Hi, the food-delivery operators we talk to want a sidewalk delivery robot that they can buy by the fleet. A shop loads it, it drives itself to the address, and the customer opens it from a phone. Plan on 300 a year. They'd pay about €15,000 each, so building one should cost no more than about €9,000, and we can't sink much into tooling before the first fleet is out.

It carries 20 kg in at least 45 litres, does 8 km/h, and stays out 8 hours at the 130 W average they log. Their depots charge at 36 V. With a flat battery, staff must have it ready again in under a minute, without the computer going down. It has to climb an 80 mm kerb loaded. If the power dies it must stay put on a 1 in 8 ramp, yet someone must be able to push it away. It goes through a 750 mm doorway, is at most 1 m long and weighs 70 kg empty. Drivers should see some part of it over a car bonnet, so at least 950 mm up. It works in rain, from -20 to 45 °C. It opens and shuts by itself without hurting fingers, stays shut if somebody tugs at it, and any passer-by can stop it, even if the software has hung.

Our software partner fixes the sensing kit: a lidar 92 mm across and 68 high, on four M4 screws on a 28 mm circle, with a clear view over the body; five cameras; ten ultrasonic sensors; and a computer of 230 x 170 x 80 mm. We have our own sheet-metal, machining, welding and paint shops, some printers and an assembly hall. Within an hour's drive there are suppliers for castings, forgings, every sort of plastics work, rubber, springs, extrusions, wire parts, circuit boards and plating.

The designer's answer:

**Kerbs decide the wheels**

I count on 77 kg of robot and 20 kg of goods, so 950 N on the ground. The 80 mm kerb is the hardest thing in the brief. A 190 mm tyre meets its edge only 15 mm below the axle, so the wheel has to climb what is nearly a wall. With four wheels and a grip of 0.8, the rear pair pushes with 0.8 x 476 = 380 N. That gives the front pair about 420 N of lift, and it carries 476 N. It stalls.

With six wheels I can load the front pair lightly, at about 80 N a wheel, and let four wheels push it up. So there are six, 270 mm apart. They stand outside the shell, which leaves the full body width for goods.

The middle and rear wheels of each side share a bogie that rocks 20.5 degrees each way. That lets one stand 2 x 135 x sin 20.5° = 95 mm above the other, enough for the kerb. A full rocker-bogie would also tie in the front wheels, but it needs a differential across the body, where battery and goods lie. Each front wheel hangs on its own leaf spring instead.

Leaves serve as arm and spring in one, which leaves one pivot a side to wear. The bogie leaf is 46 x 4.76 mm spring steel. At rest each wheel puts 200 N on it, 106 mm from its clamp: 21 N m over 174 mm³ is 122 MPa. I allow nine times that for a drop off a kerb, so 1,100 MPa against a yield of about 1,350. The factor of nine is an estimate to be tested. The front leaf is 3.42 mm thick, and a hook catches its carrier at the end of droop.

**Driving, steering and standing still**

Geared motors in the belly would need a shaft or chain along every moving leaf. I put a direct-drive motor in each wheel instead, and steer by running the two sides at different speeds. At 8 km/h the wheel turns at 223 rpm; the motor gives 4 N m at 225. The 1 in 8 ramp takes 118 N, or 1.9 N m a wheel.

Each hub also holds a spring-applied brake of 3 N m. Six of them hold 18 / 0.095 = 189 N, which is a slope of 11.5 degrees; 1 in 8 is 7.1. A button at the rear lifts them for as long as it is held, so a dead robot can be pushed away. It draws on cells of its own in the reserve pack, since shared ones could be as flat as the main pack. The six coils take 4 A, so 3 Ah last 45 minutes.

Rim and hub cover are gravity die-cast in A356. At 1,800 a year that beats turning them from solid, and only what has to fit is machined. Wheel carriers, rockers and pivot blocks are milled 6061. The axle is 42CrMo4, hollow, so the motor's lead leaves through it to a sealed plug at the belly.

**A frame that is also the battery box**

A welded tube frame would still need a closed box for battery and electronics. I fold that box from 3.04 mm aluminium 5052 and let it be the frame. A pan and a flat deck enclose a space 84.5 mm high, with the pack behind and the wheel drivers ahead. Side frames and two bulkheads are riveted on top. Laser and press brake need no tooling.

The pack holds 1,440 Wh, which is 11 hours at 130 W. Aged to 80% it still gives 8.9, where 1,080 Wh would give 6.6. Its 80 cells weigh 5.6 kg, which leaves 1.9 of its 7.5 kg for case, heater and protection board. It slides out rearward with its hatch, behind one quarter-turn latch, from a blind-mate socket. The reserve pack's other cells keep the computer alive meanwhile: ten minutes at 126 W take 21 of their 76 Wh.

The cost aim decides the skin. Nine large plastic pieces in injection moulds, at a guess of €60,000 a mould, would load the first 300 robots with €1,800 each. I have them thermoformed on single-sided tools, in ASA outside and ABS for tub and lid liner. That asks for draft, round corners and an even wall, and mostly for fixings that are bonded on. Only the small covers, the head and tail lenses and the board cases are injection-moulded.

Plastic grows more than aluminium. Over the 555 mm between the belly's outermost screws the difference is about 1.6 mm for 40 K, so its M5 screws pass through 7 mm holes.

**A lid that moves by itself**

A side door would let goods fall out and need room beside the robot, so the top opens, by 85 degrees. The hinge lies under a fixed band ahead of the lid, and swan-neck arms swing round the band's edge. The shut lid weighs on the hinge with 8.2 N m. Two springs of 88 N on 42 mm tails bear just over 7 of that, so the motor can close it with little current. Soft strips along the side and rear panels reverse the lid at 15 N; the rear one also softens the blow where the lid moves fastest.

At its full 10 N m the motor could press the lid's front edge, 51 mm from the hinge, with about 200 N. So the controller holds it to 2 N m for closing and for the last 20 degrees of opening. With about 1 N m of the lid's weight, that reaches the strips' 15 N only within 3 / 15 = 0.2 m of the hinge; at the rear edge it is about 5 N, and only a blow switches the strip. So the controller also reverses the lid when the angle sensor shows that it has stopped before it is shut.

At the rear a servo turns a claw over a striker on the lid. A bridge gives the claw a second bearing, so a tug doesn't hang on the servo's spline alone. With the pack out, a cord in the battery bay opens the claw by hand.

**Seeing, being seen, being stopped**

The lidar stands on a sheet mast that rises through the rear of the nose, with its base at 672 mm, above the 555 mm body. It leans 3 degrees forward. A flag on a sprung whip reaches 1,099 mm.

The stop button opens a loop that feeds the drive contactor's coil, the drivers' gates and the supply of all brakes. No processor takes part.

**Assembly and service**

The wheels are built first. Then come pan, belly and drivers; deck, side frames and bulkheads; leaves and wheels; the mast with the turret's rear half; nose, sides, battery and rear panel; and last tub, lid, band and flag. A wheel comes off with one plug and four screws. The panels are screwed from inside, so their screws don't show, but the tub must come out before you reach those screws or the drivers. I accept that.

**Against the brief**

- Payload and room: met, 51 litres against 45; 20 kg on the tub's two pads bends the deck between the pan's walls at about 17 MPa, and the sheet yields at about 190.
- Speed: met on the level at 36 V; near the end of the charge, at 30 V, to be tested. Eight hours: met by calculation, with 11 from a new pack and 8.9 from one aged to 80%; in the cold, to be tested. If the cold takes more than 10% from an aged pack, the pack must grow further.
- Battery change in a minute: to be tested. Computer kept up meanwhile: met by calculation, as ten minutes take 21 of the reserve's 76 Wh. Charging at 36 V: the pack's voltage suits, but the robot has no charging inlet. Packs charge outside it, and the connector from your chargers to the pack has to be worked out.
- Kerb: missed. By an estimate still to be tested, the front and middle wheels climb 90 mm, but when the rear ones climb, the body is pitched up and its weight has moved back. I estimate 48 mm with 20 kg aboard and 83 empty. A helper spring on each bogie already shifts load to the middle wheel. Higher kerbs need a ramp or a run-up. The wheels must grow, with motors and brakes to match, and the axles move apart: in proportion, 80 mm takes a wheel of 190 x 80 / 48 = 317 mm, and the axles are 270 apart. At 317 apart the bogie leaf's arm grows from 106 to 130 mm and its stress to 1,100 x 130 / 106 = 1,350 MPa, its yield, so it must be made stronger. The size has to be worked out for the loaded rear pair.
- Ramp without power: met, 11.5 degrees against 7.1.
- Pushing it away: met by calculation, for 45 minutes, also when the main pack and the computer's reserve are flat. How long the button's cells keep their charge in store, and what they give in the cold, is to be tested. Once they are flat too, the brakes stay shut and it must be lifted, so a release by hand or from an outside supply must be added.
- Size: met as drawn, 648 mm wide for the 750 mm doorway, 866 long of 1,000 allowed, flag at 1,099 where 950 is the least. Three 317 mm wheels in a row take 951 mm before any gap, so the length with larger wheels has to be worked out.
- Mass: missed. Wheels 23 kg, suspension 7, frame and belly 16.5, panels and tub 6, lid 7.5, batteries 9, electronics 6 and sensors 2 make 77 kg. Larger wheels add to that, and I see no cheap cure: what mass can you accept?
- Rain and temperature: to be tested.
- Opening and shutting by itself: opening is met in still air, with 10 N m from the motor against at most 8.2, and 2 N m against about 1.3 over the last 20 degrees; in wind, to be tested. Shutting isn't shown: the motor's 2 N m and the lid's weight must press the rain seal until the striker is within about 3 mm of its place, where the claw can catch it. The seal's force has to be worked out for that.
- Fingers: missed at the hinge edge, elsewhere to be tested. The motor's 2 N m and about 1 N m of the lid's weight can still press with about 60 N close to the hinge. A soft strip must run there too, but the lid shuts on its rain seal, so the room for one has to be worked out. The strips also leave out about 90 mm round each rear corner, where the lid presses with about 6 N. The opening lid stops about 20 mm behind the turret, where a hand can be caught with about 40 N. Whether 2 N m is low enough, and whether the lid reverses on a finger that presses the strips too lightly, is to be tested, also in wind.
- Tugging: the claw holds 300 N at under 100 MPa, and its 304 steel yields at about 210; the bonded striker is to be tested.
- Stopping: the circuit needs no processor; to be tested with faults put in.
- Sensing kit: it fits as drawn, with the lidar on its 28 mm screw circle, five cameras, ten ultrasonic sensors and the computer at 230 x 170 x 80 mm. Wheels of 317 mm would hide the four side sensors and the marker lamps, about 250 mm up, so these must move higher. The flag's 6 mm rod throws a shadow of about 1 degree in the lidar's view, and the lid blocks that view to the rear while it stands open. Can your software partner accept both?
- Cost: not costed. Before release, parts, labour and tools must be priced against your €9,000. Formed panels, folded frame and springs that double as arms serve it.

The front leaf is the other weak spot: a square hit on a kerb at full speed may take it to about 1,150 MPa, close to yield. It is to be tested with the larger wheels.

The model that follows doesn't have the larger wheels with their leaves, the raised side sensors and marker lamps, the brake release for when the button's cells are flat, or the strip at the lid's hinge edge yet. It can't be released until these are put right and the cost is worked out, and until you have answered on the mass and your software partner on the lidar's view.

design.py (build123d, millimetres) builds the pieces and their assembly, and ends with product, the parts list, where each made piece names the folder of its shop programs. Its other words: bodies: what moves as one, the first standing still; joins: how the copies of a body hold; joints: a tree, each at 0 in the pose drawn; after: joints that move first; holds_by: the pair that keeps a setting, or hand, or load; stops: copies that meet at the end of a range; rolls: how it runs on the floor; springs: their two ends; cables: drawn only; order: each copy with the way it comes from, and how far; show: about six seconds of the product at work; comes_out: pulls right out; along: threaded on before the wire is fixed; flexes: a piece that bends as the hinge; bends: pressed aside as the other moves; carries: the load of its use; yearly: how many are made in a year; spec: the ratings, loads, sizes and flows of such a product; drives: what moves each axis; tools: tool points with their payload. Part 1 of 5:

FILE: design.py
"""Six-wheeled sidewalk delivery robot. The face looks toward -y, the robot's left is +x, the middle axle lies at y = 0."""

import math
from functools import cache

from build123d import *


SIDES = (-1, 1)  # right, left
ON_BASE = (Align.CENTER, Align.CENTER, Align.MIN)
UNDER_TOP = (Align.CENTER, Align.CENTER, Align.MAX)
CLEAR = {3: 3.4, 4: 4.5, 5: 5.5, 6: 6.6, 8: 9}  # ISO 273 clearance holes
PITCH = {3: 0.5, 4: 0.7, 5: 0.8, 6: 1, 8: 1.25, 12: 1.75}
BOND = 0.1  # adhesive line

# Axles
TRACK = 590
AXLE_PITCH = 270
AXLE_Y = (-AXLE_PITCH, 0, AXLE_PITCH)
TYRE_D, TYRE_W = 190, 58
AXLE_Z = TYRE_D / 2

# Shell
WALL = 3.5
HALF, EDGE_R = 255, 55
FACE_Y, SEAM_Y, REAR_Y, REAR_R = -352, -78, 489.5, 90
CHIN_Z, SKIRT_Z, WAIST_Z, TOP_Z = 180, 203, 482, 555
GAP, LID_GAP = 2, 4
NOSE_DRAFT, LID_DRAFT, LID_FALL = 1.2, 1.5, 1.1
HOOD_R, HOOD_CENTRE = 900, (-10, -342.5)  # the hood's arc in y, z
BROW_R, CHIN_R = 60, 80
BAND_Y = -175
REAR_SPLIT, REAR_SKIRT_Z = 214, 211  # where the side panels meet the rear panel, and its edge over the hatch
LID_PANEL, LID_PANEL_Y, LID_PANEL_DEPTH = (388, 476), 182, 2
LINER_WALL, LINER_Z, DOME, DOME_Y = 3, 505, (316, 388), 178
WINDOW, WINDOW_R, WINDOW_Z, WINDOW_DEPTH, LEDGE, BEZEL_R = (398, 194), 34, 359, 7, 11, 7
PANE_T, MASK_T = 3, 1.9
PANE_Y = FACE_Y + WINDOW_DEPTH - BOND
MASK_Y = FACE_Y + WINDOW_DEPTH + WALL + BOND + MASK_T
LENS_T, LENS_PLAY, LENS_DRAFT = 2.5, 0.1, 0.7
LENS_LAP, LENS_FLANGE, DIFFUSER_LAP = 3.5, 2, 8  # what the lenses lap the skin by inside
LAP_SEAL, SEAM_SEAL = (14, 7, 2), 3  # ahead of the seam, behind it, thick; and the foam ahead of the band
SIDE_LAMP_Z, SIDE_LAMP_TIP = 400, -128
HEAD_LAMP, HEAD_LAMP_AT = (156, 32), (-244, 243)
TAIL_LAMP, TAIL_LAMP_AT = (100, 32), (405, 255)
BELLY_HALF, BELLY_Y, BELLY_Z, BELLY_R, BELLY_EDGE, BELLY_DRAFT = 196, (-308, 466), (112, 198.5), 45, 22, 2
TUB_HALF, TUB_Y, TUB_RIM, TUB_WALL, TUB_R, TUB_EDGE, TUB_DRAFT = 226, (-28, 414), 494, 3, 42, 24, 3  # 51 litres
RIM_HALF, RIM_Y = 240, (-45, 432)  # the flanges that the seal lies between
TUB_PLAY, TUB_LUG, TUB_BUFFER, TUB_BUFFERS = 0.6, 6, 7, [(y, 474) for y in (40, 350)]  # lugs and buffers that locate the tub

# Turret, stop pod and flag
COVER_WALL = 3
COVER_FILLET = COVER_WALL / 2  # in the mouldings' inside corners
TURRET_Y, BAR_HALF, BAR_R, BAR_TOP, FOOT_Y = -205, 111, 27, 613, -296
TOWER_HALF, TOWER_Y, TOWER_WAIST, TOWER_FOOT, TOWER_TAPER = 64.5, (-309, -177), 645, 514, 6
SLOT, SLOT_Y, SLOT_Z, SLOT_BLEND, TOWER_BLEND = (38, 70), -289, 592, 2.5, 5
EYE_Z, EYE_HOLE = SLOT_Z + 2, 14  # the long-focus camera's opening
SHOULDER, SHOULDER_LONG, SHOULDER_Z = (56, 116), 40, 556
SHOULDER_SCREW_Z, SHOULDER_SINK = 560, 6.4
LIDAR_D, LIDAR_H, LIDAR_AT, LIDAR_TILT, LIDAR_PCD = 92, 68, (0, -240, 672), 3, 28
SEAT_D, SEAT_H = 44, 14
POD, POD_AT, POD_TILT, POD_WALL, BUTTON_Y = (36, 90), (160, -284, 546), 25, 2.5, 26
POD_TIERS, POD_STEP = (15, 8, 0), 0.8  # two ribs run round the pod, as steps that leave the mould
BUTTON_HOLE, BUTTON_WAY = 16.5, 25  # for a 16 mm panel button, and for the spanner on its nut
FLAG_X, FLAG_Y, FLAG_D = -270, 12, 24
MOUNT_Z, MOUNT_H, FLAG_BASE_H, FLAG_LEAD_Z = 405, 50, 95, 437
ROD_D, PADDLE, PADDLE_T, PADDLE_Z = 6, (72, 172), 12, 927

# Hub motor, about its own axis with +z outboard
FLANGE_D, DRUM_D, DRUM_HALF, ROTOR_D = 147, 144, 22, 126
MAGNET_BORE, MAGNET_HALF, MAGNETS = 114, 13, 30
STATOR_D, STATOR_BORE, STACK_HALF, TEETH = 113, 78, 12, 27
BEARING, BEARING_FIT = (17, 40, 12), 0.02  # 6203, in N7 seats
SEAT_R = (BEARING[1] - BEARING_FIT) / 2
JOURNAL_D = BEARING[0] - 0.012  # g6: the load stands still on the inner rings, so they slide on by hand, and no press force crosses the balls
BEARING_Z = (-27, 11)
SEAL_D, SEAL_W, SEAL_Z = 30, 7, -35
HUB_PCD, HUB_SCREWS, COVER_T = 134, 6, 5
SPIGOT_Z, GROOVE_Z, GROOVE_W, GROOVE_D = -15, -20.3, 2.65, 122.9
AXLE_D, AXLE_FLATS, AXLE_END, AXLE_BORE, AXLE_COLLAR = 16, 13, -85, 8, 11.6
HOLDER_BORE, HOLDER_FIT, HOLDER_HUB, HOLDER_Z = 21, 0.04, 34, (-14.4, -7.5, -4)  # the stator carrier: the end of its hub, and both faces of its floor
BRAKE_D, BRAKE_LONG, BRAKE_PCD, DISC_Z = 71, 17, 52, (7, 10)
HEX_FLATS, HEX_R, HEX_END, HEX_LEAD, DISC_PLAY = 46, 6, 5.5, 1, 0.15  # the hub that centres and turns the brake's disc
ENCODER_RING, COVER_WEB = (60, 70, 2), -23
LEAD_SLOT, LEAD_SLOT_Z, LEAD_HOLE_Z, FLAT_END = (19, 7), -57.5, -10.5, -38.5

# Suspension
LEAF_X, LEAF_W, LEAF_RISE = 233, 46, 22
LEAF_T, LEAF_R, TAPER_END = (3.42, 4.76), (18, 24), (130, 94)  # front, bogie
TIP_W, CHEEK, LEAF_PLAY, CLOSE_M8 = 34, 3, 0.3, 8.3  # channels and close holes keep the wheels in line
CARRIER_W, CARRIER_HALF, CARRIER_TAIL, CARRIER_TOP, CARRIER_PAD, CARRIER_SOLE = 46, 20, 64, 40, 22, -6
CAP_PITCH, CAP_T, PLATE_T = 13.5, 7.94, 6.35
TIP_SCREW_Y, TIP_START = (35, 55), 26
ROOT_PITCH, ROOT_LONG = 40, 58
ROOT_Y, ROOT_Z, SEAT_IN, SEAT_OUT, SEAT_NOSE, SEAT_BLEND, SEAT_BOLT_Y = -65, 172, 203, 260, 47, 22, (-38, 10)
FLEX_AT, FLEX_RANGE = (-140, 163), (-12, 9)  # the point that the front carrier swings about
PIVOT_Y, PIVOT_Z, ROCK = (AXLE_Y[1] + AXLE_Y[2]) / 2, 172, 20.5
ROCKER_HALF, PIN_D, PIN_COLLAR, BUSH_D, BUSH_FLANGE = 18, 20, 25, 23, 1.5
BLOCK, BLOCK_EDGE, BLOCK_SCREWS, BLOCK_END_SCREWS = (40, 54), 3, [(y, z) for y in (-19, 19) for z in (-27, 5)], [(x, y) for x in (-31, -13) for y in (-17, 17)]
STOP_X, STOP_Y = 220, (-230, PIVOT_Y - 110, PIVOT_Y + 102)  # bumpers over the front, middle and rear carriers
FRONT_STOP, TAIL_BUMPER = (20, 30), (30, 40)  # across and high
BOGIE_STOP = (36, 44)  # a helper spring: as the rear wheel hangs at a step, it moves the nose's weight onto the middle wheel
CUP_WALL, CUP_H = 1.5, 11.2  # the steel cups of the bogie's bumpers, whose rims end its travel before the foam is crushed
REBOUND_PIN, REBOUND_AT = (8, 32), (-10, 27)  # in the front carriers
HANGER_X, HANGER_T, HANGER_Y, HANGER_SCREW_Y, HANGER_TAP = 202.5, 9.53, (-249, -196), (-241, -204), 16  # the hook that catches it

# Frame
SHEET, BEND_R, THIN, THIN_R, THICK, THICK_R = 3.04, 4, 1.52, 2, 4.76, 5
PAN_HALF, PAN_Y, PAN_Z, FLANGE_Z = 170, (-278, 468), BELLY_Z[0] + WALL, 200
FLOOR_Z, DECK_Z = PAN_Z + SHEET, FLANGE_Z + SHEET
DECK_TOP, DECK_Y = DECK_Z + SHEET, (-296, PAN_Y[1])
FRAME_X, LIP, SILL_Y, GUSSET_Z, SILL_TAB = 234, 31, (-251, 430), 232, (180, -191)
FRAME_IN = FRAME_X - SHEET
BULK_Y, BULK_TOP, SHELF_HALF, SHELF_Y = (-187, 448), 486, 177, -90
SILL_X, SILL_RIVET_Y, POST_RIVET_Z, FOOT_RIVET_X = 216, (-10, PIVOT_Y, 280), (245, 350, 455), (-150, 0, 150)
GRIP_Y, GRIP_PITCH, GRIP_D, GRIP_H, GRIP_TAP = 372, 96, 12, 42, 14  # under the sills, to lift and tow by
RIVET_HOLE, CLINCH_HOLE = 4.9, {3: 4.2, 4: 5.4, 5: 6.4}
SIDE_FIX = [(y, z) for y in (-30, 320) for z in (275, 440)]
NOSE_FIX = [(-112, z) for z in (278, 370)]
REAR_FIX = [(x, z) for x in (-125, 125) for z in (320, 440)]
FOAM_T, FOAM_SET, TUB_PAD_X = 4, 2.7, 80  # foam: free, and squeezed by a third
OPENING_HALF, OPENING_Y, SERVICE_HALF, SERVICE_Y = 165, (-153, 9), 194, (-155, 17)  # in the deck, over the drivers, and its plate
SERVICE_SCREWS = [(x, y) for x in (-184, 184) for y in (-140, -30)]
LEAD_D, LEAD_X, LEAD_Z, LEAD_Y = 6, 203, 180, (-182, PIVOT_Y - 53, PIVOT_Y + 53)
PLUG_D, PLUG_TAIL, POST_WAY = 16, 20, 8
FAN, FAN_T, FAN_BORE, FAN_PITCH, FAN_Y = 80, 25, 76, 71.5, -252
INLET_AT, INLET, INLET_PLAY, INLET_FLANGE, INLET_H, MAT_T = (104, -234), 68, 0.2, 80, 16, 8
DRAIN_X, DRAIN_Y, DRAIN_D, HEAD_WAY = 140, (24, 400), 5, 13
BELLY_SEAL_Y, BELLY_SEAL_T = (-254, 420), 2.3

# Battery and electrics
PACK, RUNNER_HALF, RUNNER_H = (188, 380, 78), 100, 10
HATCH_Y, HATCH, HATCH_Z, HATCH_LAND, HATCH_LOCK = PAN_Y[1] + FOAM_SET, (354, 96.5), (PAN_Z + DECK_TOP) / 2, (15, 10), (130.5, 143)
CAM_LONG, CAM_GRIP, CAM_W, CAM_T = 35, 16.2, 20, 4  # 19 mm compression latch
HANDLE_PITCH, HANDLE_Z, HANDLE_W, HANDLE_H, HANDLE_FOOT, PACK_EAR = 224, 174, 24, 13, 10, 4
KEEPER_SCREWS, RELEASE_AT = [(433, z) for z in (133, 163)], (68, 461)
PACK_PAD, PACK_PAD_Y, SOCKET_SEAL, SOCKET_GAP, SOCKET_LONG = (60, 30, 9), (110, 448), (76, 46, 8.3), 6, 24  # the hatch lands on the frame before the gap is used up
PACK_PINS, PACK_PIN_D = [(-12, 31), (12, 31)], 6
RAIL_X, RAIL_Y, RAIL_SCREW_Y = 113, (100, 430), (180, 350)
SOCKET_Y, SOCKET_PITCH, BELLY_FRONT_SCREWS = HATCH_Y - PACK[1], 64, [(-45, -205), (45, -205)]
BAY_Y, BAY_LIP, BAY_WAY_X, BAY_WAY_D, PACK_LEAD_Z = SOCKET_Y - SOCKET_GAP - SOCKET_LONG - BOND, 25, (52, 100), 12, 158  # the wall ahead of the battery
CASE, CASE_WALL, CASE_RIM, CASE_DRAFT, CASE_POSTS, STANDOFF_LONG, POST_HOLE = (142, 144), 2.5, (158, 160), 1, (144, 146), 40, 7.5
CASE_FILLET = 1.2  # half the wall, in the tray's inside corners
CASE_LID_Z = STANDOFF_LONG - SHEET  # the lid seats on the standoffs, which set the gasket's squeeze
CASE_H, GLAND_X, GLAND_Z, BOARD_Z = CASE_LID_Z - FOAM_SET, (-45, 0, 45), 19, 11
PORT_SIZES, GLAND_PLAY = (12, 16, 12, 12, 12, 12), {12: 0.2, 16: 0.5}  # the M16 takes a driver case's supply, or the harness
SPLICE, SPLICE_AT, GAP_PAD, GAP_PAD_X = (44, 14, 9), (22, -55), (72, 64, 9.5), -4
DRIVER, DRIVER_HOLES, POWER, BOARD_T = (43, 92), (34, 83), (133, 92), 1.6
BOARD_EDGE_Y, CAN_PLUG, SENSOR_PLUG = 40, (9.4, -39.6), (17, -14)  # terminals and plugs on the boards
HARNESS_PLUG, LID_PLUG, COMPUTER_PLUG, STOP_PLUG, BRAKE_PLUG = (45, -38.5), (55.5, -14.5), (1.5, -38.5), (0, 39.5), (21.8, 17)
DRIVER_CASE_AT, POWER_CASE_Z = (82, -72), 350
COMPUTER, COMPUTER_Z, COMPUTER_FEET, COMPUTER_LEG, MOUNT_LONG = (230, 170, 66), 345, (206, 146), 14, 15
RESERVE, RESERVE_AT, FUSE_BOX, FUSE_BOX_AT = (124, 76, 58), (-110, -84), (70, 40), (46, -100)
CONTACTOR_AT, IMU_AT, SPEAKER_AT, GNSS_AT = (125, -105), (-22, -95), (0, -248), (-94.5, -158)
JUNCTION_AT, REAR_JUNCTION_AT, CHEEK_UNIT_AT, CHEEK_POST = (-165, 430), (0, 330), (-255, 320), 11  # front junction and modem ride in the nose
EAR_PITCH, EAR_T, RESERVE_FEET = 64, 3, (96, 92)
WAY_X, WAY_Z, WAY_Y, WAY_LOW, BATTERY_WAY, REAR_WAY = 192, 340, -232, 236, (0, -34), (60, 385)  # cable ways
WAY_D, BULK_WAY_D, SMALL_WAY_D, LAMP, IMU_WAY, SPEAKER_WAY_X = 30, 40, 20, (40, 14, 8), (0, 256), -55
CLIP_Y, CLIP_Z, CLIP_D, CLIP_T, CLIP_REACH = (40, 190, 340), 232, 6, 1.2, 11  # the leads along the bay
HEAD_LIGHT, SIDE_LIGHT, TAIL_LIGHT, TAIL_LEAD_Y, ANTENNAS = (-250, 243), (-112, 440), (415, 259), 404, [(-245, 400), (-245, 445)]
BEAM_AT, BEAM_OPTIC, REAR_LAMP_AT, REAR_LAMP_D, FREE_BUTTON_AT = (110, 433), (34, 10), (135, 379), 50, (60, 379)  # head lamps, tail lamps, and the button that frees the wheels
RIB_X, RIB, RIB_WALL, RIB_Z = 29, 19.05, 3.175, (226, 636)
MAST_SCREWS, MAST_RIVETS = ([(side * RIB_X, z) for side in SIDES for z in heights] for heights in ((240, 466), (520, 570, 622)))
MAST_SLOT, MAST_NECK, MAST_R, MAST_ARM_Z = (17, 440), 40, 7.1, (550, 600)
CAMERA, CAMERA_SCREW, CAMERA_Z, TAB_X, LENS_HOLE = 22, 11, 583, 144, 12
LENS_LONG = 15  # a wide lens's dome stands clear of shoulder cap and bezel, so that it sees over 180 degrees
FACE_CAMERA_Z, REAR_CAMERA_Z, CAMERA_BEZEL, SONAR_BEZEL = 434, 430, 26, (38, 6)
SONAR_D, FACE_SONAR, HEAD_SONAR_Y, TAIL_SONAR_Y, REAR_SONAR_X, REAR_SONAR_Z = 20, (171, 301), -212, 374, (-140, -50, 50, 140), 262
MATRIX, MATRIX_Z, DOT_PITCH, MATRIX_SCREWS = (320, 160), 340, 10, [(x, z) for x in (-120, 120) for z in (286, 412)]
FACE_STUDS = [(x, z) for x in (-174, 174) for z in (335, 412)]

# Lid hinge and lock
HINGE_Y, HINGE_Z, LID_OPEN = -125, 516, 85
ARM_X, ARM_R, ARM_HUB, ARM_FLANGE_Y, HINGE_D, HINGE_FLATS = 185, (66, 79), 22, (112, 210), 16, 10
TIE_D, TIE_WALL, TIE_AT = 19.05, 1.6, (HINGE_Y + 90, HINGE_Z + 10)
ARM_TAIL, TAIL_R, ANCHOR_AT, POST_REACH, POST_NECK, POST_STUD = 42, 7, (-145, 292), 23, 6, 6
SPRING_WIRE, SPRING_D, SPRING_COILS, SPRING_FREE = 2.3, 20, 46, 139  # 0.96 N/mm; the pair bears 7.3 of the shut lid's 8.2 N m
PINCH_Y, PINCH_W, PINCH_FOOT, PINCH_RISE = (-68, 398), 6, 12, 8
CLEAT_X, CLEAT_W, CLEAT_Y, CLEAT_FOOT, CLEAT_TOP, CLEAT_SCREW = 126, 24, BAND_Y + 1, 16, 38, 9.5
HINGE_BLOCK_X, HINGE_BLOCK_T, HINGE_PITCH = 166, 12, 28
MOTOR_X, MOTOR_PCD, MOTOR_BOSS, MOTOR_SHAFT, MOTOR_REACH, MOTOR_LONG, MOUNT_PITCH = 122, 44, 32, 12, 32, 195.5, 50  # 56 mm planetary gear motor
ANGLE_X, ANGLE_T = -122, 11
LID_UNDER = TOP_Z - LID_PANEL_DEPTH - WALL - BOND
LID_SLOPE = Location((0, SEAM_Y, TOP_Z), (-LID_FALL, 0, 0)) * Pos(0, -SEAM_Y, -TOP_Z)  # the lid's top falls toward the rear
HORN_TOP, HORN_PCD, SLEEVE = 16.6, 14, (6, 8)  # round horn for a 25-tooth servo spline
CLAW_Z, CLAW_Y, CLAW_R, UNLOCK = 462, BULK_Y[1] + HORN_TOP, (21, 29), 60
BRIDGE_HALF, BRIDGE_H, BRIDGE_PITCH = 44, 24, 118
STRIKER_SCREWS, STRIKER_SET = [(y, 506) for y in (453, 468)], 1.5
RELEASE_EYE = (22, 58)  # on the claw: radius and angle
SERVO_HOLES = [(x, y) for x in (-34.85, 14.65) for y in (-5, 5)]


def sin(angle):
    return math.sin(math.radians(angle))


def cos(angle):
    return math.cos(math.radians(angle))


def tan(angle):
    return math.tan(math.radians(angle))


def polar(radius, angle):
    return radius * cos(angle), radius * sin(angle)


def front(y):
    """A plane across the robot at y, with x and z as its axes; its normal points forward."""
    return Plane.XZ.offset(-y)


def outline(*corners):
    """A polygon whose corners (x, y) or (x, y, radius) are rounded where they name a radius."""
    with BuildSketch() as shape:
        turning = sum(a[0] * b[1] - a[1] * b[0] for a, b in zip(corners, corners[1:] + corners[:1]))
        Polygon(*[c[:2] for c in (corners if turning > 0 else corners[::-1])], align=None)
        for x, y, radius in (c for c in corners if len(c) == 3):
            fillet(shape.vertices().sort_by_distance((x, y, 0))[0], radius)
    return shape.sketch


def panel(x0, x1, y0, y1, radius=0):
    """A rectangle between those limits."""
    return outline(*[(x, y, radius) if radius else (x, y) for x, y in ((x0, y0), (x1, y0), (x1, y1), (x0, y1))])


def paired(*corners):
    """An outline that is the same to both sides of x = 0, from the corners of one side."""
    return outline(*corners, *[(-c[0], *c[1:]) for c in reversed(corners)])


def strip(points, thickness=SHEET, radius=BEND_R):
    """The section of a bent sheet that lies to the left of the line through the points."""
    points = [Vector(p) for p in points]
    ways = [(b - a).normalized() for a, b in zip(points, points[1:])]
    near, far = [], []
    for point, before, after in zip(points, ways[:1] + ways, ways + ways[-1:]):
        mitre = Vector(0, 0, 1).cross(before + after) / (1 + before.dot(after))
        turn, other = before.cross(after).Z, point + mitre * thickness
        radii = [()] * 2 if abs(turn) < 1e-9 else [(radius + thickness,), (radius,)][:: 1 if turn > 0 else -1]
        near.append((point.X, point.Y, *radii[0]))
        far.append((other.X, other.Y, *radii[1]))
    return outline(*near, *reversed(far))


def prism(shape, plane, depth):
    """A sketch laid on a plane and extruded along its normal."""
    return Solid.extrude((plane * shape).face(), plane.z_dir * depth)


def bores(plane, spots, diameter, depth):
    """Plain holes that start on the plane and run along its normal, as a list of cutters."""
    return [Solid.make_cylinder(diameter / 2, depth, Plane(plane.from_local_coords(spot), plane.x_dir, plane.z_dir)) for spot in spots]


def tapped(point, way, size, depth, drilled=None):
    """A blind tapped hole as a cutter: the thread at its major diameter, and the core hole three pitches deeper."""
    core, end = round(size - PITCH[size] + 0.01, 1) / 2, drilled or depth + 3 * PITCH[size]
    with BuildPart() as hole:
        with BuildSketch(Plane.XZ):
            add(outline((0, 0), (size / 2, 0), (size / 2, depth), (core, depth), (core, end), (0, end + core / tan(59))))
        revolve()
    return Plane(point, z_dir=way) * hole.part


def turned(*corners):
    """A solid of revolution about z, from the corners (radius, z) of its section."""
    with BuildPart() as solid:
        with BuildSketch(Plane.XZ):
            add(outline(*corners))
        revolve()
    return solid.part


def at(point, way, across=None):
    """The place at a point whose z axis runs that way."""
    return Plane(origin=point, x_dir=across, z_dir=way).location


def grid(width, height):
    return [(x * width / 2, y * height / 2) for x in SIDES for y in SIDES]


# ---------------------------------------------------------------- Shell


def nose_half(y):
    return HALF - (SEAM_Y - y) * tan(NOSE_DRAFT)


def nose_side(side, y, z, inset=0):
    """A place on the flat of the nose's side, looking out."""
    return at((side * (nose_half(y) - inset), y, z), (side * cos(NOSE_DRAFT), -sin(NOSE_DRAFT), 0), (sin(NOSE_DRAFT), side * cos(NOSE_DRAFT), 0))


def hood_z(y, inset=0):
    return HOOD_CENTRE[1] + math.sqrt((HOOD_R - inset) ** 2 - (y - HOOD_CENTRE[0]) ** 2)


@cache
def nose_form(inset=0):
    """The nose as a solid, that far inside its outer skin: arched hood, round brow and chin, drafted cheeks."""
    back, tip = SEAM_Y + 30, FACE_Y + inset
    chin = lambda y: CHIN_Z + inset + (SEAM_Y - y) * tan(NOSE_DRAFT)
    with BuildPart() as form:
        with BuildSketch(Plane.YZ) as side:
            add(outline((back, chin(back)), (tip, chin(tip), CHIN_R - inset), (tip, 600), (back, 600)))
            with Locations(HOOD_CENTRE):
                Circle(HOOD_R - inset, mode=Mode.INTERSECT)
            fillet(side.vertices().sort_by_distance((tip, hood_z(tip), 0))[0], BROW_R - inset)
        extrude(amount=300, both=True)
        add(prism(paired((nose_half(-400) - inset, -400), (nose_half(0) - inset, 0)), Plane.XY, 600), mode=Mode.INTERSECT)
        fillet([e for e in form.edges() if abs(e.center().X) > 200 and e.center().Y < back - 1], EDGE_R - inset)
    return form.part


@cache
def face_form(inset=0):
    """The nose with the pocket that the pane lies in."""
    floor = FACE_Y + WINDOW_DEPTH + inset
    with BuildPart() as pocket:
        with BuildSketch(front(floor)):
            with Locations((0, WINDOW_Z)):
                RectangleRounded(WINDOW[0] + 2 + 1.4 * inset, WINDOW[1] + 2 + 1.4 * inset, WINDOW_R + 1 + 0.7 * inset)
        extrude(amount=20, taper=-20)
    with BuildPart() as form:
        add(nose_form(inset))
        add(pocket.part, mode=Mode.SUBTRACT)
        fillet([e for e in form.edges(Select.NEW) if e.bounding_box().max.Y < floor - 0.5], BEZEL_R - inset)
    return form.part


def window_shape(inset=0):
    return panel(-WINDOW[0] / 2 + inset, WINDOW[0] / 2 - inset, WINDOW_Z - WINDOW[1] / 2 + inset, WINDOW_Z + WINDOW[1] / 2 - inset, WINDOW_R - inset)


def lamp_shape(size, centre, inset=0):
    (length, height), (y, z) = size, centre
    return panel(y - length / 2 + inset, y + length / 2 - inset, z - height / 2 + inset, z + height / 2 - inset, 10 - inset)


def hood_notch():
    """In plan: the room for band and turret."""
    shoulder, rear = BAR_HALF + SHOULDER_LONG + 1.5, BAND_Y - GAP
    return paired((shoulder, TURRET_Y - SHOULDER[0] / 2 - 0.5, 18), (shoulder, rear), (HALF + 15, rear), (HALF + 15, SEAM_Y + 15))


def lamp_notch():
    """From the side: the room for the band's end and the side lamp."""
    return outline((SEAM_Y + 15, SIDE_LAMP_Z), (SIDE_LAMP_TIP, SIDE_LAMP_Z, 12), (BAND_Y - GAP, WAIST_Z - GAP, 12), (BAND_Y - GAP, TOP_Z + 15), (SEAM_Y + 15, TOP_Z + 15))


def wheel_arch():
    return outline((SEAM_Y + 15, SKIRT_Z), (-240, SKIRT_Z, 30), (-275, CHIN_Z - 15), (SEAM_Y + 15, CHIN_Z - 15))


def belly_notch():
    return paired((BELLY_HALF + 3, BELLY_Y[0] - 3, BELLY_R + 3), (BELLY_HALF + 3, SEAM_Y + 15))


HOOD_CUT_Z, LAMP_CUT_X, ARCH_CUT_X, BELLY_CUT_Z = 512, 222, 196, 212  # how deep the router goes
POD_PLACE = Location(POD_AT, (POD_TILT, 0, 0))
BUTTON_PLACE = POD_PLACE * Pos(0, BUTTON_Y, 0)


def make_nose():
    with BuildPart() as nose:
        add(face_form())
        add(face_form(WALL), mode=Mode.SUBTRACT)
        split(bisect_by=front(SEAM_Y))
        add(prism(window_shape(LEDGE), front(MASK_Y), 20), mode=Mode.SUBTRACT)
        add(prism(hood_notch(), Plane.XY.offset(HOOD_CUT_Z), 60), mode=Mode.SUBTRACT)
        add(prism(belly_notch(), Plane.XY.offset(BELLY_CUT_Z), -60), mode=Mode.SUBTRACT)
        for side in SIDES:
            for shape, x in ((lamp_notch(), LAMP_CUT_X), (lamp_shape(HEAD_LAMP, HEAD_LAMP_AT), LAMP_CUT_X), (wheel_arch(), ARCH_CUT_X)):
                add(prism(shape, Plane.YZ.offset(side * x), side * 70), mode=Mode.SUBTRACT)
        add(bores(Plane(BUTTON_PLACE * Pos(0, 0, -50)), [(0, 0)], BUTTON_WAY, 50), mode=Mode.SUBTRACT)  # under the stop button
    return nose.part


@cache
def band_form(inset=0):
    """The hood carried on over the hinge, with its ends drafted like the lid's sides."""
    with BuildPart() as form:
        with BuildSketch(Plane.YZ):
            add(panel(BAND_Y - 40, SEAM_Y + 40, WAIST_Z - 20, 600))
            with Locations(HOOD_CENTRE):
                Circle(HOOD_R - inset, mode=Mode.INTERSECT)
        extrude(amount=300, both=True)
        for side in SIDES:
            split(bisect_by=Plane((side * (HALF - inset), SEAM_Y, WAIST_Z), z_dir=(side, -tan(NOSE_DRAFT), tan(LID_DRAFT))), keep=Keep.BOTTOM)
        fillet([e for e in form.edges() if abs(e.center().X) > 200 and e.center().Z > WAIST_Z + 50], EDGE_R - inset)
    return form.part


def make_band():
    with BuildPart() as band:
        add(band_form())
        add(band_form(WALL), mode=Mode.SUBTRACT)
        add(prism(panel(-300, 300, BAND_Y, SEAM_Y), Plane.XY.offset(WAIST_Z), 100), mode=Mode.INTERSECT)
    return band.part


def band_strip(outer, inner, y0, y1, low):
    """A soft strip that follows the band's arch, between those depths under its skin."""
    with BuildPart() as seal:
        add(band_form(outer))
        add(band_form(inner), mode=Mode.SUBTRACT)
        add(prism(panel(-300, 300, y0, y1), Plane.XY.offset(low), 100), mode=Mode.INTERSECT)
    return seal.part


def make_lap_seal():  # the lid's front edge shuts on it, and rain runs off along it to the sides
    ahead, behind, thick = LAP_SEAL
    return band_strip(WALL, WALL + thick, SEAM_Y - ahead, SEAM_Y + behind, WAIST_Z + 3)


def make_seam_seal():  # between the band and the nose and turret
    return band_strip(1, WALL + 1, BAND_Y - SEAM_SEAL, BAND_Y, WAIST_Z)


@cache
def trunk_form(inset=0):
    """The body behind the nose as a solid, that far inside its outer skin."""
    with BuildPart() as form:
        with BuildSketch(Plane.XY.offset(CHIN_Z + inset)):
            add(paired((HALF - inset, SEAM_Y - 30), (HALF - inset, REAR_Y - inset, REAR_R - inset)))
        extrude(amount=TOP_Z - CHIN_Z)
        fillet([e for e in form.edges().group_by(Axis.Z)[0] if e.center().Y > SEAM_Y], EDGE_R - inset)
    return form.part


FLAG_SCREW_Z = (MOUNT_Z + 6.5, MOUNT_Z + 22)


@cache
def side_skin():
    """The left side panel as formed and trimmed."""
    with BuildPart() as skin:
        add(trunk_form())
        add(trunk_form(WALL), mode=Mode.SUBTRACT)
        add(prism(panel(REAR_SPLIT + GAP / 2, 300, SEAM_Y + GAP, 600), Plane.XY.offset(SKIRT_Z), WAIST_Z - SKIRT_Z), mode=Mode.INTERSECT)
        add(prism(lamp_shape(TAIL_LAMP, TAIL_LAMP_AT), Plane.YZ.offset(LAMP_CUT_X), 70), mode=Mode.SUBTRACT)
    return skin.part


def make_left_panel():
    with BuildPart() as side:
        add(side_skin())
    return side.part


def make_right_panel():
    with BuildPart() as side:
        mirror(side_skin(), Plane.YZ)
        add(bores(Plane.YZ.offset(-HALF), [(FLAG_Y, z) for z in FLAG_SCREW_Z], CLEAR[5], WALL), mode=Mode.SUBTRACT)
        add(bores(Plane.YZ.offset(-HALF), [(FLAG_Y, FLAG_LEAD_Z)], 5, WALL), mode=Mode.SUBTRACT)  # the flag's lead
    return side.part


def camera_screws(x, y):
    return [(x + side * CAMERA_SCREW, y) for side in SIDES]


REAR_LAMPS = [(side * REAR_LAMP_AT[0], REAR_LAMP_AT[1]) for side in SIDES]
REAR_HOLES = [([(x, REAR_SONAR_Z) for x in REAR_SONAR_X] + REAR_LAMPS, SONAR_D), ([FREE_BUTTON_AT], BUTTON_HOLE), ([(0, REAR_CAMERA_Z)], LENS_HOLE), (camera_screws(0, REAR_CAMERA_Z), CLEAR[3])]


def make_rear_panel():
    half = REAR_SPLIT - GAP / 2
    with BuildPart() as rear:
        add(trunk_form())
        add(trunk_form(WALL), mode=Mode.SUBTRACT)
        add(prism(panel(-half, half, REAR_Y - REAR_R, 600), Plane.XY.offset(REAR_SKIRT_Z), WAIST_Z - REAR_SKIRT_Z), mode=Mode.INTERSECT)
        for spots, diameter in REAR_HOLES:
            add(bores(front(REAR_Y), spots, diameter, WALL), mode=Mode.SUBTRACT)
    return rear.part


@cache
def lid_form(inset=0):
    """The lid as a solid, with its sunk middle panel."""
    base = WAIST_Z - 20
    spare = 23 * tan(LID_DRAFT) - inset
    with BuildPart() as dish:
        with BuildSketch(Plane(LID_SLOPE).offset(TOP_Z - inset - LID_PANEL_DEPTH)):
            with Locations((0, LID_PANEL_Y)):
                RectangleRounded(LID_PANEL[0] - 8 + 0.4 * inset, LID_PANEL[1] - 8 + 0.4 * inset, 30)
        extrude(amount=LID_PANEL_DEPTH + 1, taper=-65)
    with BuildPart() as form:
        with BuildSketch(Plane.XY.offset(base)):
            add(paired((HALF + spare, SEAM_Y - 40), (HALF + spare, REAR_Y + spare, REAR_R + spare)))
        extrude(amount=TOP_Z + 5 - base, taper=LID_DRAFT)
        split(bisect_by=Plane(LID_SLOPE).offset(TOP_Z - inset), keep=Keep.BOTTOM)
        fillet([e for e in form.faces().sort_by(Axis.Z)[-1].edges() if e.center().Y > SEAM_Y], EDGE_R - inset)
        add(dish.part, mode=Mode.SUBTRACT)
    return form.part


def make_lid():
    with BuildPart() as lid:
        add(lid_form())
        add(lid_form(WALL), mode=Mode.SUBTRACT)
        add(prism(panel(-300, 300, SEAM_Y + LID_GAP, 600), Plane.XY.offset(WAIST_Z + 3), 100), mode=Mode.INTERSECT)
    return lid.part


@cache
def liner_form(inset=0):
    """The lid's inner skin as a solid: a flat sealing flange and a dome."""
    sole, top = LINER_Z + LINER_WALL - inset, LID_UNDER - inset
    shrink = inset * tan(35)
    with BuildPart() as form:
        with BuildSketch(Plane.XY.offset(sole)):
            with Locations((0, DOME_Y)):
                RectangleRounded(DOME[0] - 2 * shrink, DOME[1] - 2 * shrink, 50 - shrink)
        extrude(amount=top - sole, taper=20)
        split(bisect_by=Plane(LID_SLOPE).offset(top), keep=Keep.BOTTOM)
        fillet(form.faces().sort_by(Axis.Z)[-1].edges(), 12 - inset)
        add(prism(panel(-RIM_HALF - 40, RIM_HALF + 40, RIM_Y[0] - 40, RIM_Y[1] + 40), Plane.XY.offset(sole), -70))
        fillet([e for e in form.edges().filter_by_position(Axis.Z, sole - 0.01, sole + 0.01) if abs(e.center().X) < RIM_HALF and RIM_Y[0] < e.center().Y < RIM_Y[1]], 6 + inset)
    return form.part


def make_lid_liner():
    with BuildPart() as liner:
        add(liner_form())
        add(liner_form(LINER_WALL), mode=Mode.SUBTRACT)
        add(prism(panel(-RIM_HALF, RIM_HALF, *RIM_Y), Plane.XY.offset(LINER_Z), 60), mode=Mode.INTERSECT)
    return liner.part


@cache
def tub_form(inset=0):
    """The cargo tub as a solid, hanging from its flange."""
    rim, floor = TUB_RIM + inset, DECK_TOP + FOAM_T + inset
    with BuildPart() as form:
        with BuildSketch(Plane.XY.offset(rim)):
            add(panel(-TUB_HALF + inset, TUB_HALF - inset, TUB_Y[0] + inset, TUB_Y[1] - inset, TUB_R - inset))
        extrude(amount=rim - floor, dir=(0, 0, -1), taper=TUB_DRAFT)
        fillet(form.edges().group_by(Axis.Z)[0], TUB_EDGE - inset)
        add(prism(panel(-RIM_HALF - 90, RIM_HALF + 90, RIM_Y[0] - 90, RIM_Y[1] + 90), Plane.XY.offset(rim), 10))
        fillet([e for e in form.edges().filter_by_position(Axis.Z, rim - 0.01, rim + 0.01) if abs(e.center().X) < RIM_HALF and RIM_Y[0] < e.center().Y < RIM_Y[1]], 3 + inset)
    return form.part


def make_cargo_tub():
    with BuildPart() as tub:
        add(tub_form())
        add(tub_form(TUB_WALL), mode=Mode.SUBTRACT)
        add(prism(panel(-RIM_HALF, RIM_HALF, *RIM_Y), Plane.XY.offset(TUB_RIM + TUB_WALL), -300), mode=Mode.INTERSECT)
    return tub.part


@cache
def belly_form(inset=0):
    top = BELLY_Z[1] + 20
    spare = 20 * tan(BELLY_DRAFT) - inset
    with BuildPart() as form:
        with BuildSketch(Plane.XY.offset(top)):
            add(panel(-BELLY_HALF - spare, BELLY_HALF + spare, BELLY_Y[0] - spare, BELLY_Y[1] + spare, BELLY_R + spare))
        extrude(amount=top - BELLY_Z[0] - inset, dir=(0, 0, -1), taper=BELLY_DRAFT)
        fillet(form.edges().group_by(Axis.Z)[0], BELLY_EDGE - inset)
    return form.part


def belly_side(side, y, z):
    """A place on the belly's side wall, looking out."""
    return at((side * (BELLY_HALF - (BELLY_Z[1] - z) * tan(BELLY_DRAFT)), y, z), (side * cos(BELLY_DRAFT), 0, -sin(BELLY_DRAFT)))


def battery_notch():
    """The pan runs out through it."""
    return paired((PAN_HALF + 0.5, BELLY_Z[0] - 12, 8), (PAN_HALF + 0.5, BELLY_Z[1] + 15, 8))


def inlet_shape(side, play):
    x, y, half = side * INLET_AT[0], INLET_AT[1], INLET / 2 + play
    return panel(x - half, x + half, y - half, y + half, 7 + play)


BATTERY_CUT_Y = 440
LEAD_PORTS = [belly_side(side, y, LEAD_Z) for side in SIDES for y in LEAD_Y]
PIN_PORTS = [belly_side(side, PIVOT_Y, PIVOT_Z) for side in SIDES]
LEAD_PORT_D, PIN_PORT_D = 22, 30
RAIL_SCREWS = [(side * RAIL_X, y) for side in SIDES for y in RAIL_SCREW_Y]
SOCKET_SCREWS = [(side * SOCKET_PITCH / 2, SOCKET_Y - SOCKET_GAP - SOCKET_LONG / 2) for side in SIDES]
BELLY_SCREWS = RAIL_SCREWS + BELLY_FRONT_SCREWS + SOCKET_SCREWS
SOUND_HOLES = [(SPEAKER_AT[0] + x, SPEAKER_AT[1] + y) for x, y in [(0, 0)] + [polar(12, 60 * k) for k in range(6)]]
DRAINS = [(side * DRAIN_X, y) for side in SIDES for y in DRAIN_Y]
BLOCK_ENDS = [(side * (PAN_HALF - SHEET + x), PIVOT_Y + y) for side in SIDES for x, y in BLOCK_END_SCREWS]
BAY_RIVETS = [(x, BAY_Y - BAY_LIP + 9) for x in FOOT_RIVET_X]
BELLY_HOLES = [(BELLY_SCREWS, 7), (SOUND_HOLES + DRAINS, DRAIN_D), (BLOCK_ENDS + BAY_RIVETS, HEAD_WAY)]  # screws, with room for the plastic to grow; sound and drains; heads under the pan


def make_belly():
    with BuildPart() as belly:
        add(belly_form())
        add(belly_form(WALL), mode=Mode.SUBTRACT)
        split(bisect_by=Plane.XY.offset(BELLY_Z[1]), keep=Keep.BOTTOM)
        add(prism(battery_notch(), front(BATTERY_CUT_Y), -40), mode=Mode.SUBTRACT)
        with Locations(*LEAD_PORTS):
            Cylinder(LEAD_PORT_D / 2, 10, mode=Mode.SUBTRACT)
        add(bores(Plane.YZ.offset(-HALF), [(PIVOT_Y, PIVOT_Z)], PIN_PORT_D, 2 * HALF), mode=Mode.SUBTRACT)
        add(pierce(Plane.XY.offset(BELLY_Z[0]), BELLY_HOLES, WALL) + [prism(inlet_shape(side, INLET_PLAY), Plane.XY.offset(BELLY_Z[0]), WALL) for side in SIDES], mode=Mode.SUBTRACT)
    return belly.part


# ---------------------------------------------------------------- Face and lamps

FACE_SONARS = [(side * FACE_SONAR[0], FACE_SONAR[1]) for side in SIDES]
BEAMS = [(side * BEAM_AT[0], BEAM_AT[1]) for side in SIDES]


def make_face_window():
    with BuildPart() as pane:
        with BuildSketch(front(PANE_Y)):
            add(window_shape())
            with Locations(*FACE_SONARS):
                Circle(SONAR_D / 2, mode=Mode.SUBTRACT)
            with Locations((0, FACE_CAMERA_Z)):
                Circle(LENS_HOLE / 2, mode=Mode.SUBTRACT)
        extrude(amount=PANE_T)
    return pane.part


def make_face_mask():
    with BuildPart() as mask:
        with BuildSketch(front(MASK_Y)):
            add(window_shape(1))
            add(panel(-150, 150, 310, 402, 4), mode=Mode.SUBTRACT)
            with Locations(*BEAMS):  # the head lamps shine through the pane
                RectangleRounded(BEAM_OPTIC[0] + 1, BEAM_OPTIC[1] + 1, 2, mode=Mode.SUBTRACT)
            for spots, diameter in ((FACE_SONARS, SONAR_D + 1), ([(0, FACE_CAMERA_Z)], LENS_HOLE), (camera_screws(0, FACE_CAMERA_Z) + MATRIX_SCREWS, CLEAR[3]), (FACE_STUDS, CLEAR[5])):
                with Locations(*spots):
                    Circle(diameter / 2, mode=Mode.SUBTRACT)
        extrude(amount=MASK_T)
    return mask.part


def make_side_lens():
    """Flat, with x rearward from the seam and y up from the floor."""
    play = LENS_PLAY
    with BuildPart() as lens:
        add(prism(outline((0, SIDE_LAMP_Z + play, 2), (SIDE_LAMP_TIP - SEAM_Y + play / 2, SIDE_LAMP_Z + play, 12), (BAND_Y - GAP - SEAM_Y + 2 * play, WAIST_Z - GAP - play, 2), (0, WAIST_Z - GAP - play, 2)), Plane.XY, PANE_T))
    return lens.part


def make_side_diffuser():  # laps the skin inside, and is the side lens's seat
    lap, top = DIFFUSER_LAP, WAIST_Z - GAP - LENS_PLAY
    with BuildPart() as diffuser:
        add(prism(outline((0, SIDE_LAMP_Z - lap, 2), (SIDE_LAMP_TIP - SEAM_Y - lap / 2, SIDE_LAMP_Z - lap, 12), (BAND_Y - GAP - SEAM_Y - lap, top, 2), (0, top, 2)), Plane.XY, LENS_FLANGE))
    return diffuser.part


def lens_layer(form, depth, size, centre, side, inset, draft=LENS_DRAFT):
    """What lies deeper than that under the skin, within a lamp's outline."""
    with BuildPart() as layer:
        with BuildSketch(Plane.YZ.offset(side * LAMP_CUT_X)):
            add(lamp_shape(size, centre, inset))
        extrude(amount=side * 40, taper=draft)
        add(form(depth), mode=Mode.INTERSECT)
    return layer.part


LENS_BACK, LENS_RIM = WALL + BOND + LENS_FLANGE, 2.5


def flanged_lens(form, size, centre, side):
    """It goes in from inside, and its flange is bonded under the skin."""
    with BuildPart() as lens:
        add(lens_layer(form, WALL - LENS_T, size, centre, side, LENS_PLAY))
        add(lens_layer(form, WALL + BOND, size, centre, side, -LENS_LAP, -LENS_DRAFT))
        add(form(LENS_BACK), mode=Mode.SUBTRACT)
        add(lens_layer(form, WALL, size, centre, side, LENS_RIM), mode=Mode.SUBTRACT)
    return lens.part


def head_lens(side):
    with BuildPart() as lens:
        add(flanged_lens(nose_form, HEAD_LAMP, HEAD_LAMP_AT, side))
        with Locations(nose_side(side, HEAD_SONAR_Y, HEAD_LAMP_AT[1])):
            Cylinder(SONAR_D / 2, 20, mode=Mode.SUBTRACT)
    return lens.part


def make_left_head_lens():
    return head_lens(1)


def make_right_head_lens():
    return head_lens(-1)


def make_tail_lens():
    """The left one; turned over, it is the right one."""
    with BuildPart() as lens:
        add(flanged_lens(trunk_form, TAIL_LAMP, TAIL_LAMP_AT, 1))
        add(bores(Plane.YZ.offset(LAMP_CUT_X), [(TAIL_SONAR_Y, TAIL_LAMP_AT[1])], SONAR_D, 70), mode=Mode.SUBTRACT)
    return lens.part


# ---------------------------------------------------------------- Turret, stop pod and flag

LIDAR_PLACE = Location(LIDAR_AT, (LIDAR_TILT, 0, 0))
TURRET_SCREWS = [(side * 82, CAMERA_Z - 4) for side in SIDES]


@cache
def tower_form(half, inset=0):
    """The tower as a solid that runs on past the split: half -1 is the front, +1 the rear."""
    end, past = TOWER_Y[half > 0] - half * inset, TURRET_Y - half * 60
    wide = lambda y: TOWER_HALF - inset - half * (y - TURRET_Y) * tan(1.5)
    plan = paired((wide(past), past), (wide(end), end, (24 if half > 0 else 60) - inset))
    waist = TOWER_WAIST - 0.25 * inset
    roof = Plane(LIDAR_PLACE * Pos(0, 0, -1 - inset))
    ridge = roof.from_local_coords((0, (TURRET_Y - LIDAR_AT[1]) / cos(LIDAR_TILT)))
    with BuildPart() as form:
        with BuildSketch(Plane.XY.offset(waist)) as section:
            add(plan)
        extrude(amount=30, taper=30)
        extrude(section.sketch, amount=waist - (TOWER_FOOT + inset if half < 0 else CAMERA_Z - 10), dir=(0, 0, -1), taper=TOWER_TAPER)
        split(bisect_by=roof if half < 0 else Plane(Location(ridge, (-LIDAR_TILT, 0, 0))), keep=Keep.BOTTOM)
        skin = lambda edges: [e for e in edges if abs(e.center().Y - past) > 20]
        if half < 0:
            fillet(skin(form.edges().group_by(Axis.Z)[0]), 26 - inset)
        fillet(skin(form.edges().filter_by_position(Axis.Z, waist - 0.01, waist + 0.01)), 18 - inset)
        if inset:
            fillet(skin(form.faces().sort_by(Axis.Z)[-1].edges()), COVER_FILLET)
    return form.part


@cache
def saddle_form(inset=0):
    """The bar across the hood, with the foot that runs forward on the hood, as a solid."""
    radius, foot = BAR_R - inset, -BOND - COVER_WALL + inset
    with BuildPart() as form:
        with BuildSketch(Plane.YZ) as side:
            add(panel(FOOT_Y - 30, TURRET_Y, 480, 600))
            with Locations(HOOD_CENTRE):
                Circle(HOOD_R - foot, mode=Mode.INTERSECT)
            add(panel(TURRET_Y - radius, TURRET_Y + radius, 480, BAR_TOP - BAR_R))
            with Locations((TURRET_Y, BAR_TOP - BAR_R)):
                Circle(radius)
            fillet(side.vertices().sort_by_distance((TURRET_Y - radius, hood_z(TURRET_Y - radius, foot), 0))[0], 14 + inset)
        extrude(amount=BAR_HALF + 20 + inset, both=True)
    return form.part


def seam_of(*forms):
    """A filter for the edges where these solids' skins meet."""
    return lambda edge: all(form.shell().distance_to(edge @ 0.5) < 0.01 for form in forms)

@cache
def turret_form(half, inset=0):
    """One half of the turret as a solid: the outer one ends at the bar's ends, the inner one runs on past them."""
    plan = paired((BAR_HALF, TURRET_Y), (BAR_HALF - 0.7, TURRET_Y + 40)) if half > 0 else paired((BAR_HALF, TURRET_Y), (BAR_HALF - 3, FOOT_Y, 26))
    with BuildPart() as slot:
        with BuildSketch(front(SLOT_Y + inset)):
            with Locations((0, SLOT_Z)):
                RectangleRounded(SLOT[0] + 1.7 * inset, SLOT[1] + 1.7 * inset, 9 + 0.85 * inset)
        extrude(amount=30, taper=-10)
        fillet(slot.edges().group_by(Axis.Y)[-1], COVER_FILLET + inset)
    with BuildPart() as form:
        add(saddle_form(inset))
        if not inset:
            add(prism(plan, Plane.XY.offset(470), 200), mode=Mode.INTERSECT)
        add(tower_form(half, inset))
        add(slot.part, mode=Mode.SUBTRACT)
        fillet(form.edges().filter_by(seam_of(tower_form(half, inset), saddle_form(inset))), TOWER_BLEND + inset)
        if half < 0:
            fillet(form.edges().filter_by(seam_of(tower_form(half, inset), slot.part)), COVER_FILLET if inset else SLOT_BLEND)
    return form.part


def lidar_notch():
    """The open slot round the lidar's seat."""
    radius = SEAT_D / 2 + 1.5
    return Plane(LIDAR_PLACE * Pos(0, 0, -8)), paired((radius, -radius, radius - 1), (radius + 1, 45))


@cache
def turret_moulding():
    """The front half as it leaves the mould."""
    plane, notch = lidar_notch()
    with BuildPart() as turret:
        add(turret_form(-1))
        add(turret_form(-1, COVER_WALL), mode=Mode.SUBTRACT)
        split(bisect_by=front(TURRET_Y))
        add(prism(notch, plane, 12), mode=Mode.SUBTRACT)
    return turret.part


def make_turret_front():
    with BuildPart() as turret:
        add(turret_moulding())
        add(bores(front(SLOT_Y + COVER_WALL + 1), [(0, EYE_Z)], EYE_HOLE, 5), mode=Mode.SUBTRACT)
    return turret.part


@cache
def turret_bosses():
    """Two pads inside the rear half, which bear on the mast."""
    with BuildPart() as pads:
        with BuildSketch(front(BULK_Y[0])):
            with Locations(*TURRET_SCREWS):
                Circle(4.5)
        extrude(amount=-(TURRET_Y + BAR_R - 1 - BULK_Y[0]), taper=-2)
    return pads.part


def turret_sill():
    return hood_z(TURRET_Y + BAR_R) - 2


def make_turret_rear():
    with BuildPart() as turret:
        add(turret_form(1))
        add(turret_form(1, COVER_WALL), mode=Mode.SUBTRACT)
        split(bisect_by=front(TURRET_Y), keep=Keep.BOTTOM)
        split(bisect_by=Plane.XY.offset(turret_sill()))
        add(turret_bosses())
        fillet(turret.edges(Select.NEW), COVER_FILLET / 2)
        add(bores(front(BULK_Y[0] + 12), TURRET_SCREWS, CLEAR[4], 12), mode=Mode.SUBTRACT)
    return turret.part


@cache
def shoulder_form(inset=0):
    """Along z from its open end, with y up."""
    with BuildPart() as form:
        with BuildSketch():
            SlotOverall(SHOULDER[1] - 2 * inset, SHOULDER[0] - 2 * inset, rotation=90)
        extrude(amount=SHOULDER_LONG - inset, taper=1.5)
        fillet(form.edges().group_by(Axis.Z)[-1], 17 - inset)
    return form.part


SHOULDER_PAD, SHOULDER_SCREW = TAB_X - BAR_HALF - BOND, (0, SHOULDER_SCREW_Z - SHOULDER_Z)


def shoulder_sink():
    floor, radius = SHOULDER_PAD + POD_WALL, SHOULDER_SINK / 2
    return Pos(*SHOULDER_SCREW) * turned((0, floor), (radius, floor), (radius + 0.2, floor + 6), (0, floor + 6))


def make_shoulder_cap():
    with BuildPart() as cap:
        add(shoulder_form())
        add(shoulder_form(POD_WALL), mode=Mode.SUBTRACT)
        with Locations((*SHOULDER_SCREW, SHOULDER_PAD)):  # a sunk boss, which bears on the mast
            Cone(SHOULDER_SINK / 2 + 2, SHOULDER_SINK / 2 + 2.2, 6, align=ON_BASE)
        add([shoulder_sink(), *bores(Plane.XY.offset(SHOULDER_PAD), [SHOULDER_SCREW], CLEAR[3], POD_WALL)], mode=Mode.SUBTRACT)
        add(bores(Plane.XY.offset(SHOULDER_LONG - 5), [(0, CAMERA_Z - SHOULDER_Z)], LENS_HOLE, 5), mode=Mode.SUBTRACT)
    return cap.part


@cache
def pod_form(inset=0):
    """About the middle of its top, which slopes more steeply than the hood."""
    with BuildPart() as form:
        for k, depth in enumerate(POD_TIERS):
            less = inset + k * POD_STEP - depth * tan(2)
            with BuildSketch(Plane.XY.offset(-depth - inset)):
                RectangleRounded(POD[0] - 2 * less, POD[1] - 2 * less, 14 - less)
            extrude(amount=depth - 45, taper=-2)
        fillet(form.edges().group_by(Axis.Z)[-1], 3.5 - inset)
    return form.part


def hood_under_pod():
    """Flat facets that follow the hood within the glue line, so that the mould shuts on planes."""
    ys = [POD_AT[1] + 12 + 28 * (k - 2.5) for k in range(6)]
    section = outline(*[(y, hood_z(y, -1.5 * BOND)) for y in ys], (ys[-1] + 20, 420), (ys[0] - 20, 420))
    return POD_PLACE.inverse() * prism(section, Plane.YZ, HALF)


@cache
def pod_moulding():
    with BuildPart() as pod:
        add(pod_form())
        add([pod_form(POD_WALL), hood_under_pod()], mode=Mode.SUBTRACT)
    return pod.part


def make_stop_pod():
    with BuildPart() as pod:
        add(pod_moulding())
        add(bores(Plane.XY.offset(-5), [(0, BUTTON_Y)], BUTTON_HOLE, 5), mode=Mode.SUBTRACT)
    return pod.part


def make_stop_plate():
    with BuildPart() as plate:
        with BuildSketch():
            RectangleRounded(POD[0] - 4, POD[1] - 4, 12)
            with Locations((0, BUTTON_Y)):
                Circle(BUTTON_HOLE / 2, mode=Mode.SUBTRACT)
        extrude(amount=SHEET)
    return plate.part


def flag_mount_plan():
    back, half = -HALF - FLAG_X, FLAG_D / 2
    return outline((back, -half, 2), (back, half, 2), (-half, half, half - 1), (-half, -half, half - 1))


def make_flag_mount():
    """About the flag's axis, with its flat back toward +x."""
    back = -HALF - FLAG_X
    with BuildPart() as mount:
        with BuildSketch():
            add(flag_mount_plan())
        extrude(amount=MOUNT_H)
        chamfer(mount.edges().group_by(Axis.Z)[-1], 1.5)
        add(tapped((0, 0, MOUNT_H), (0, 0, -1), 8, 12, 21), mode=Mode.SUBTRACT)
        add([tapped((back, 0, z - MOUNT_Z), (-1, 0, 0), 5, 10) for z in FLAG_SCREW_Z], mode=Mode.SUBTRACT)
        add(bores(Plane.YZ, [(0, FLAG_LEAD_Z - MOUNT_Z)], 5, back), mode=Mode.SUBTRACT)  # the lamp's lead
    return mount.part


def paddle_shape():
    return outline((-10, 0, 8), (22, 0, 14), (PADDLE[0] - 10, 70, 60), (PADDLE[0] - 10, PADDLE[1], 30), (-10, PADDLE[1], 30))


def make_flag_paddle():
    """A light guide, with y up and the rod's socket at the origin."""
    with BuildPart() as paddle:
        with BuildSketch():
            add(paddle_shape())
        extrude(amount=PADDLE_T / 2, both=True)
        chamfer(paddle.edges().group_by(Axis.Z)[-1] + paddle.edges().group_by(Axis.Z)[0], 2)
        add(bores(Plane.XZ.offset(-40), [(0, 0)], ROD_D + 0.1, 40), mode=Mode.SUBTRACT)
    return paddle.part


# ---------------------------------------------------------------- Hub motor

HUB_HOLES = [polar(HUB_PCD / 2, 360 * k / HUB_SCREWS) for k in range(HUB_SCREWS)]
HUB_TAP, DRUM_DRAFT = 10, 0.8  # the drum is this much smaller in radius at its open end
COVER_FACE = -DRUM_HALF - COVER_T
BRAKE_HOLES = [polar(BRAKE_PCD / 2, 60 + 120 * k) for k in range(3)]
BRAKE_WAY, READER_AT = polar(BRAKE_PCD / 2, 30), (32.5, 120)


def rim_section(stock=0):
    """With stock, as it is cast."""
    drum, bore, seat, top = DRUM_D / 2, ROTOR_D / 2 - stock, SEAT_R - stock, BEARING_Z[1] + BEARING[2]
    lean, lead = (0.8, 0) if stock else (0, 0.8)
    mouth = [(bore + lean, -DRUM_HALF - stock)] if stock else [(bore + lead, -DRUM_HALF), (bore, -DRUM_HALF + 2 * lead)]
    nest = [(seat + 0.6, HEX_END)] + [(seat + 0.2, HEX_END + 0.4), (seat + 0.2, BEARING_Z[1] - 0.5), (seat, BEARING_Z[1] + 0.5)] * (not stock)
    return [(0, 29), (22, 29, 6), (28, 27.5, 6), (FLANGE_D / 2 - 0.2, 26, 2), (FLANGE_D / 2, DRUM_HALF), (drum, DRUM_HALF, 1), (drum - DRUM_DRAFT, -DRUM_HALF - stock), *mouth,
            (bore, MAGNET_HALF - stock), (bore - 3 + stock, MAGNET_HALF - stock), (ROTOR_D / 2 - 3.5, 21.5, 3), (27.3, 22.5, 3), (26.3, HEX_END), *nest,
            (seat, top - stock, 1.5) if stock else (seat, top), (16, top - stock), (15.9, top + 1), (0, top + 1)]


def hub_hexagon(play=0):
    return outline(*[(*polar((HEX_FLATS / 2 + play) / cos(30), 60 * k), HEX_R + play) for k in range(6)])


def make_rim():
    with BuildPart() as hub:  # the bearing's boss ends in the brake disc's hub
        with BuildSketch(Plane.XY.offset(HEX_END)):
            add(hub_hexagon())
        extrude(amount=BEARING_Z[1] - HEX_END)
        chamfer(hub.edges().group_by(Axis.Z)[0], HEX_LEAD)
    with BuildPart() as waste:
        Cylinder(BRAKE_D / 2, BEARING_Z[1], align=ON_BASE)
        add(hub.part, mode=Mode.SUBTRACT)
    with BuildPart() as rim:
        with BuildSketch(Plane.XZ):
            add(outline(*rim_section()))
        revolve()
        add(waste.part, mode=Mode.SUBTRACT)
        add([tapped((x, y, -DRUM_HALF), (0, 0, 1), 4, HUB_TAP) for x, y in HUB_HOLES], mode=Mode.SUBTRACT)
    return rim.part
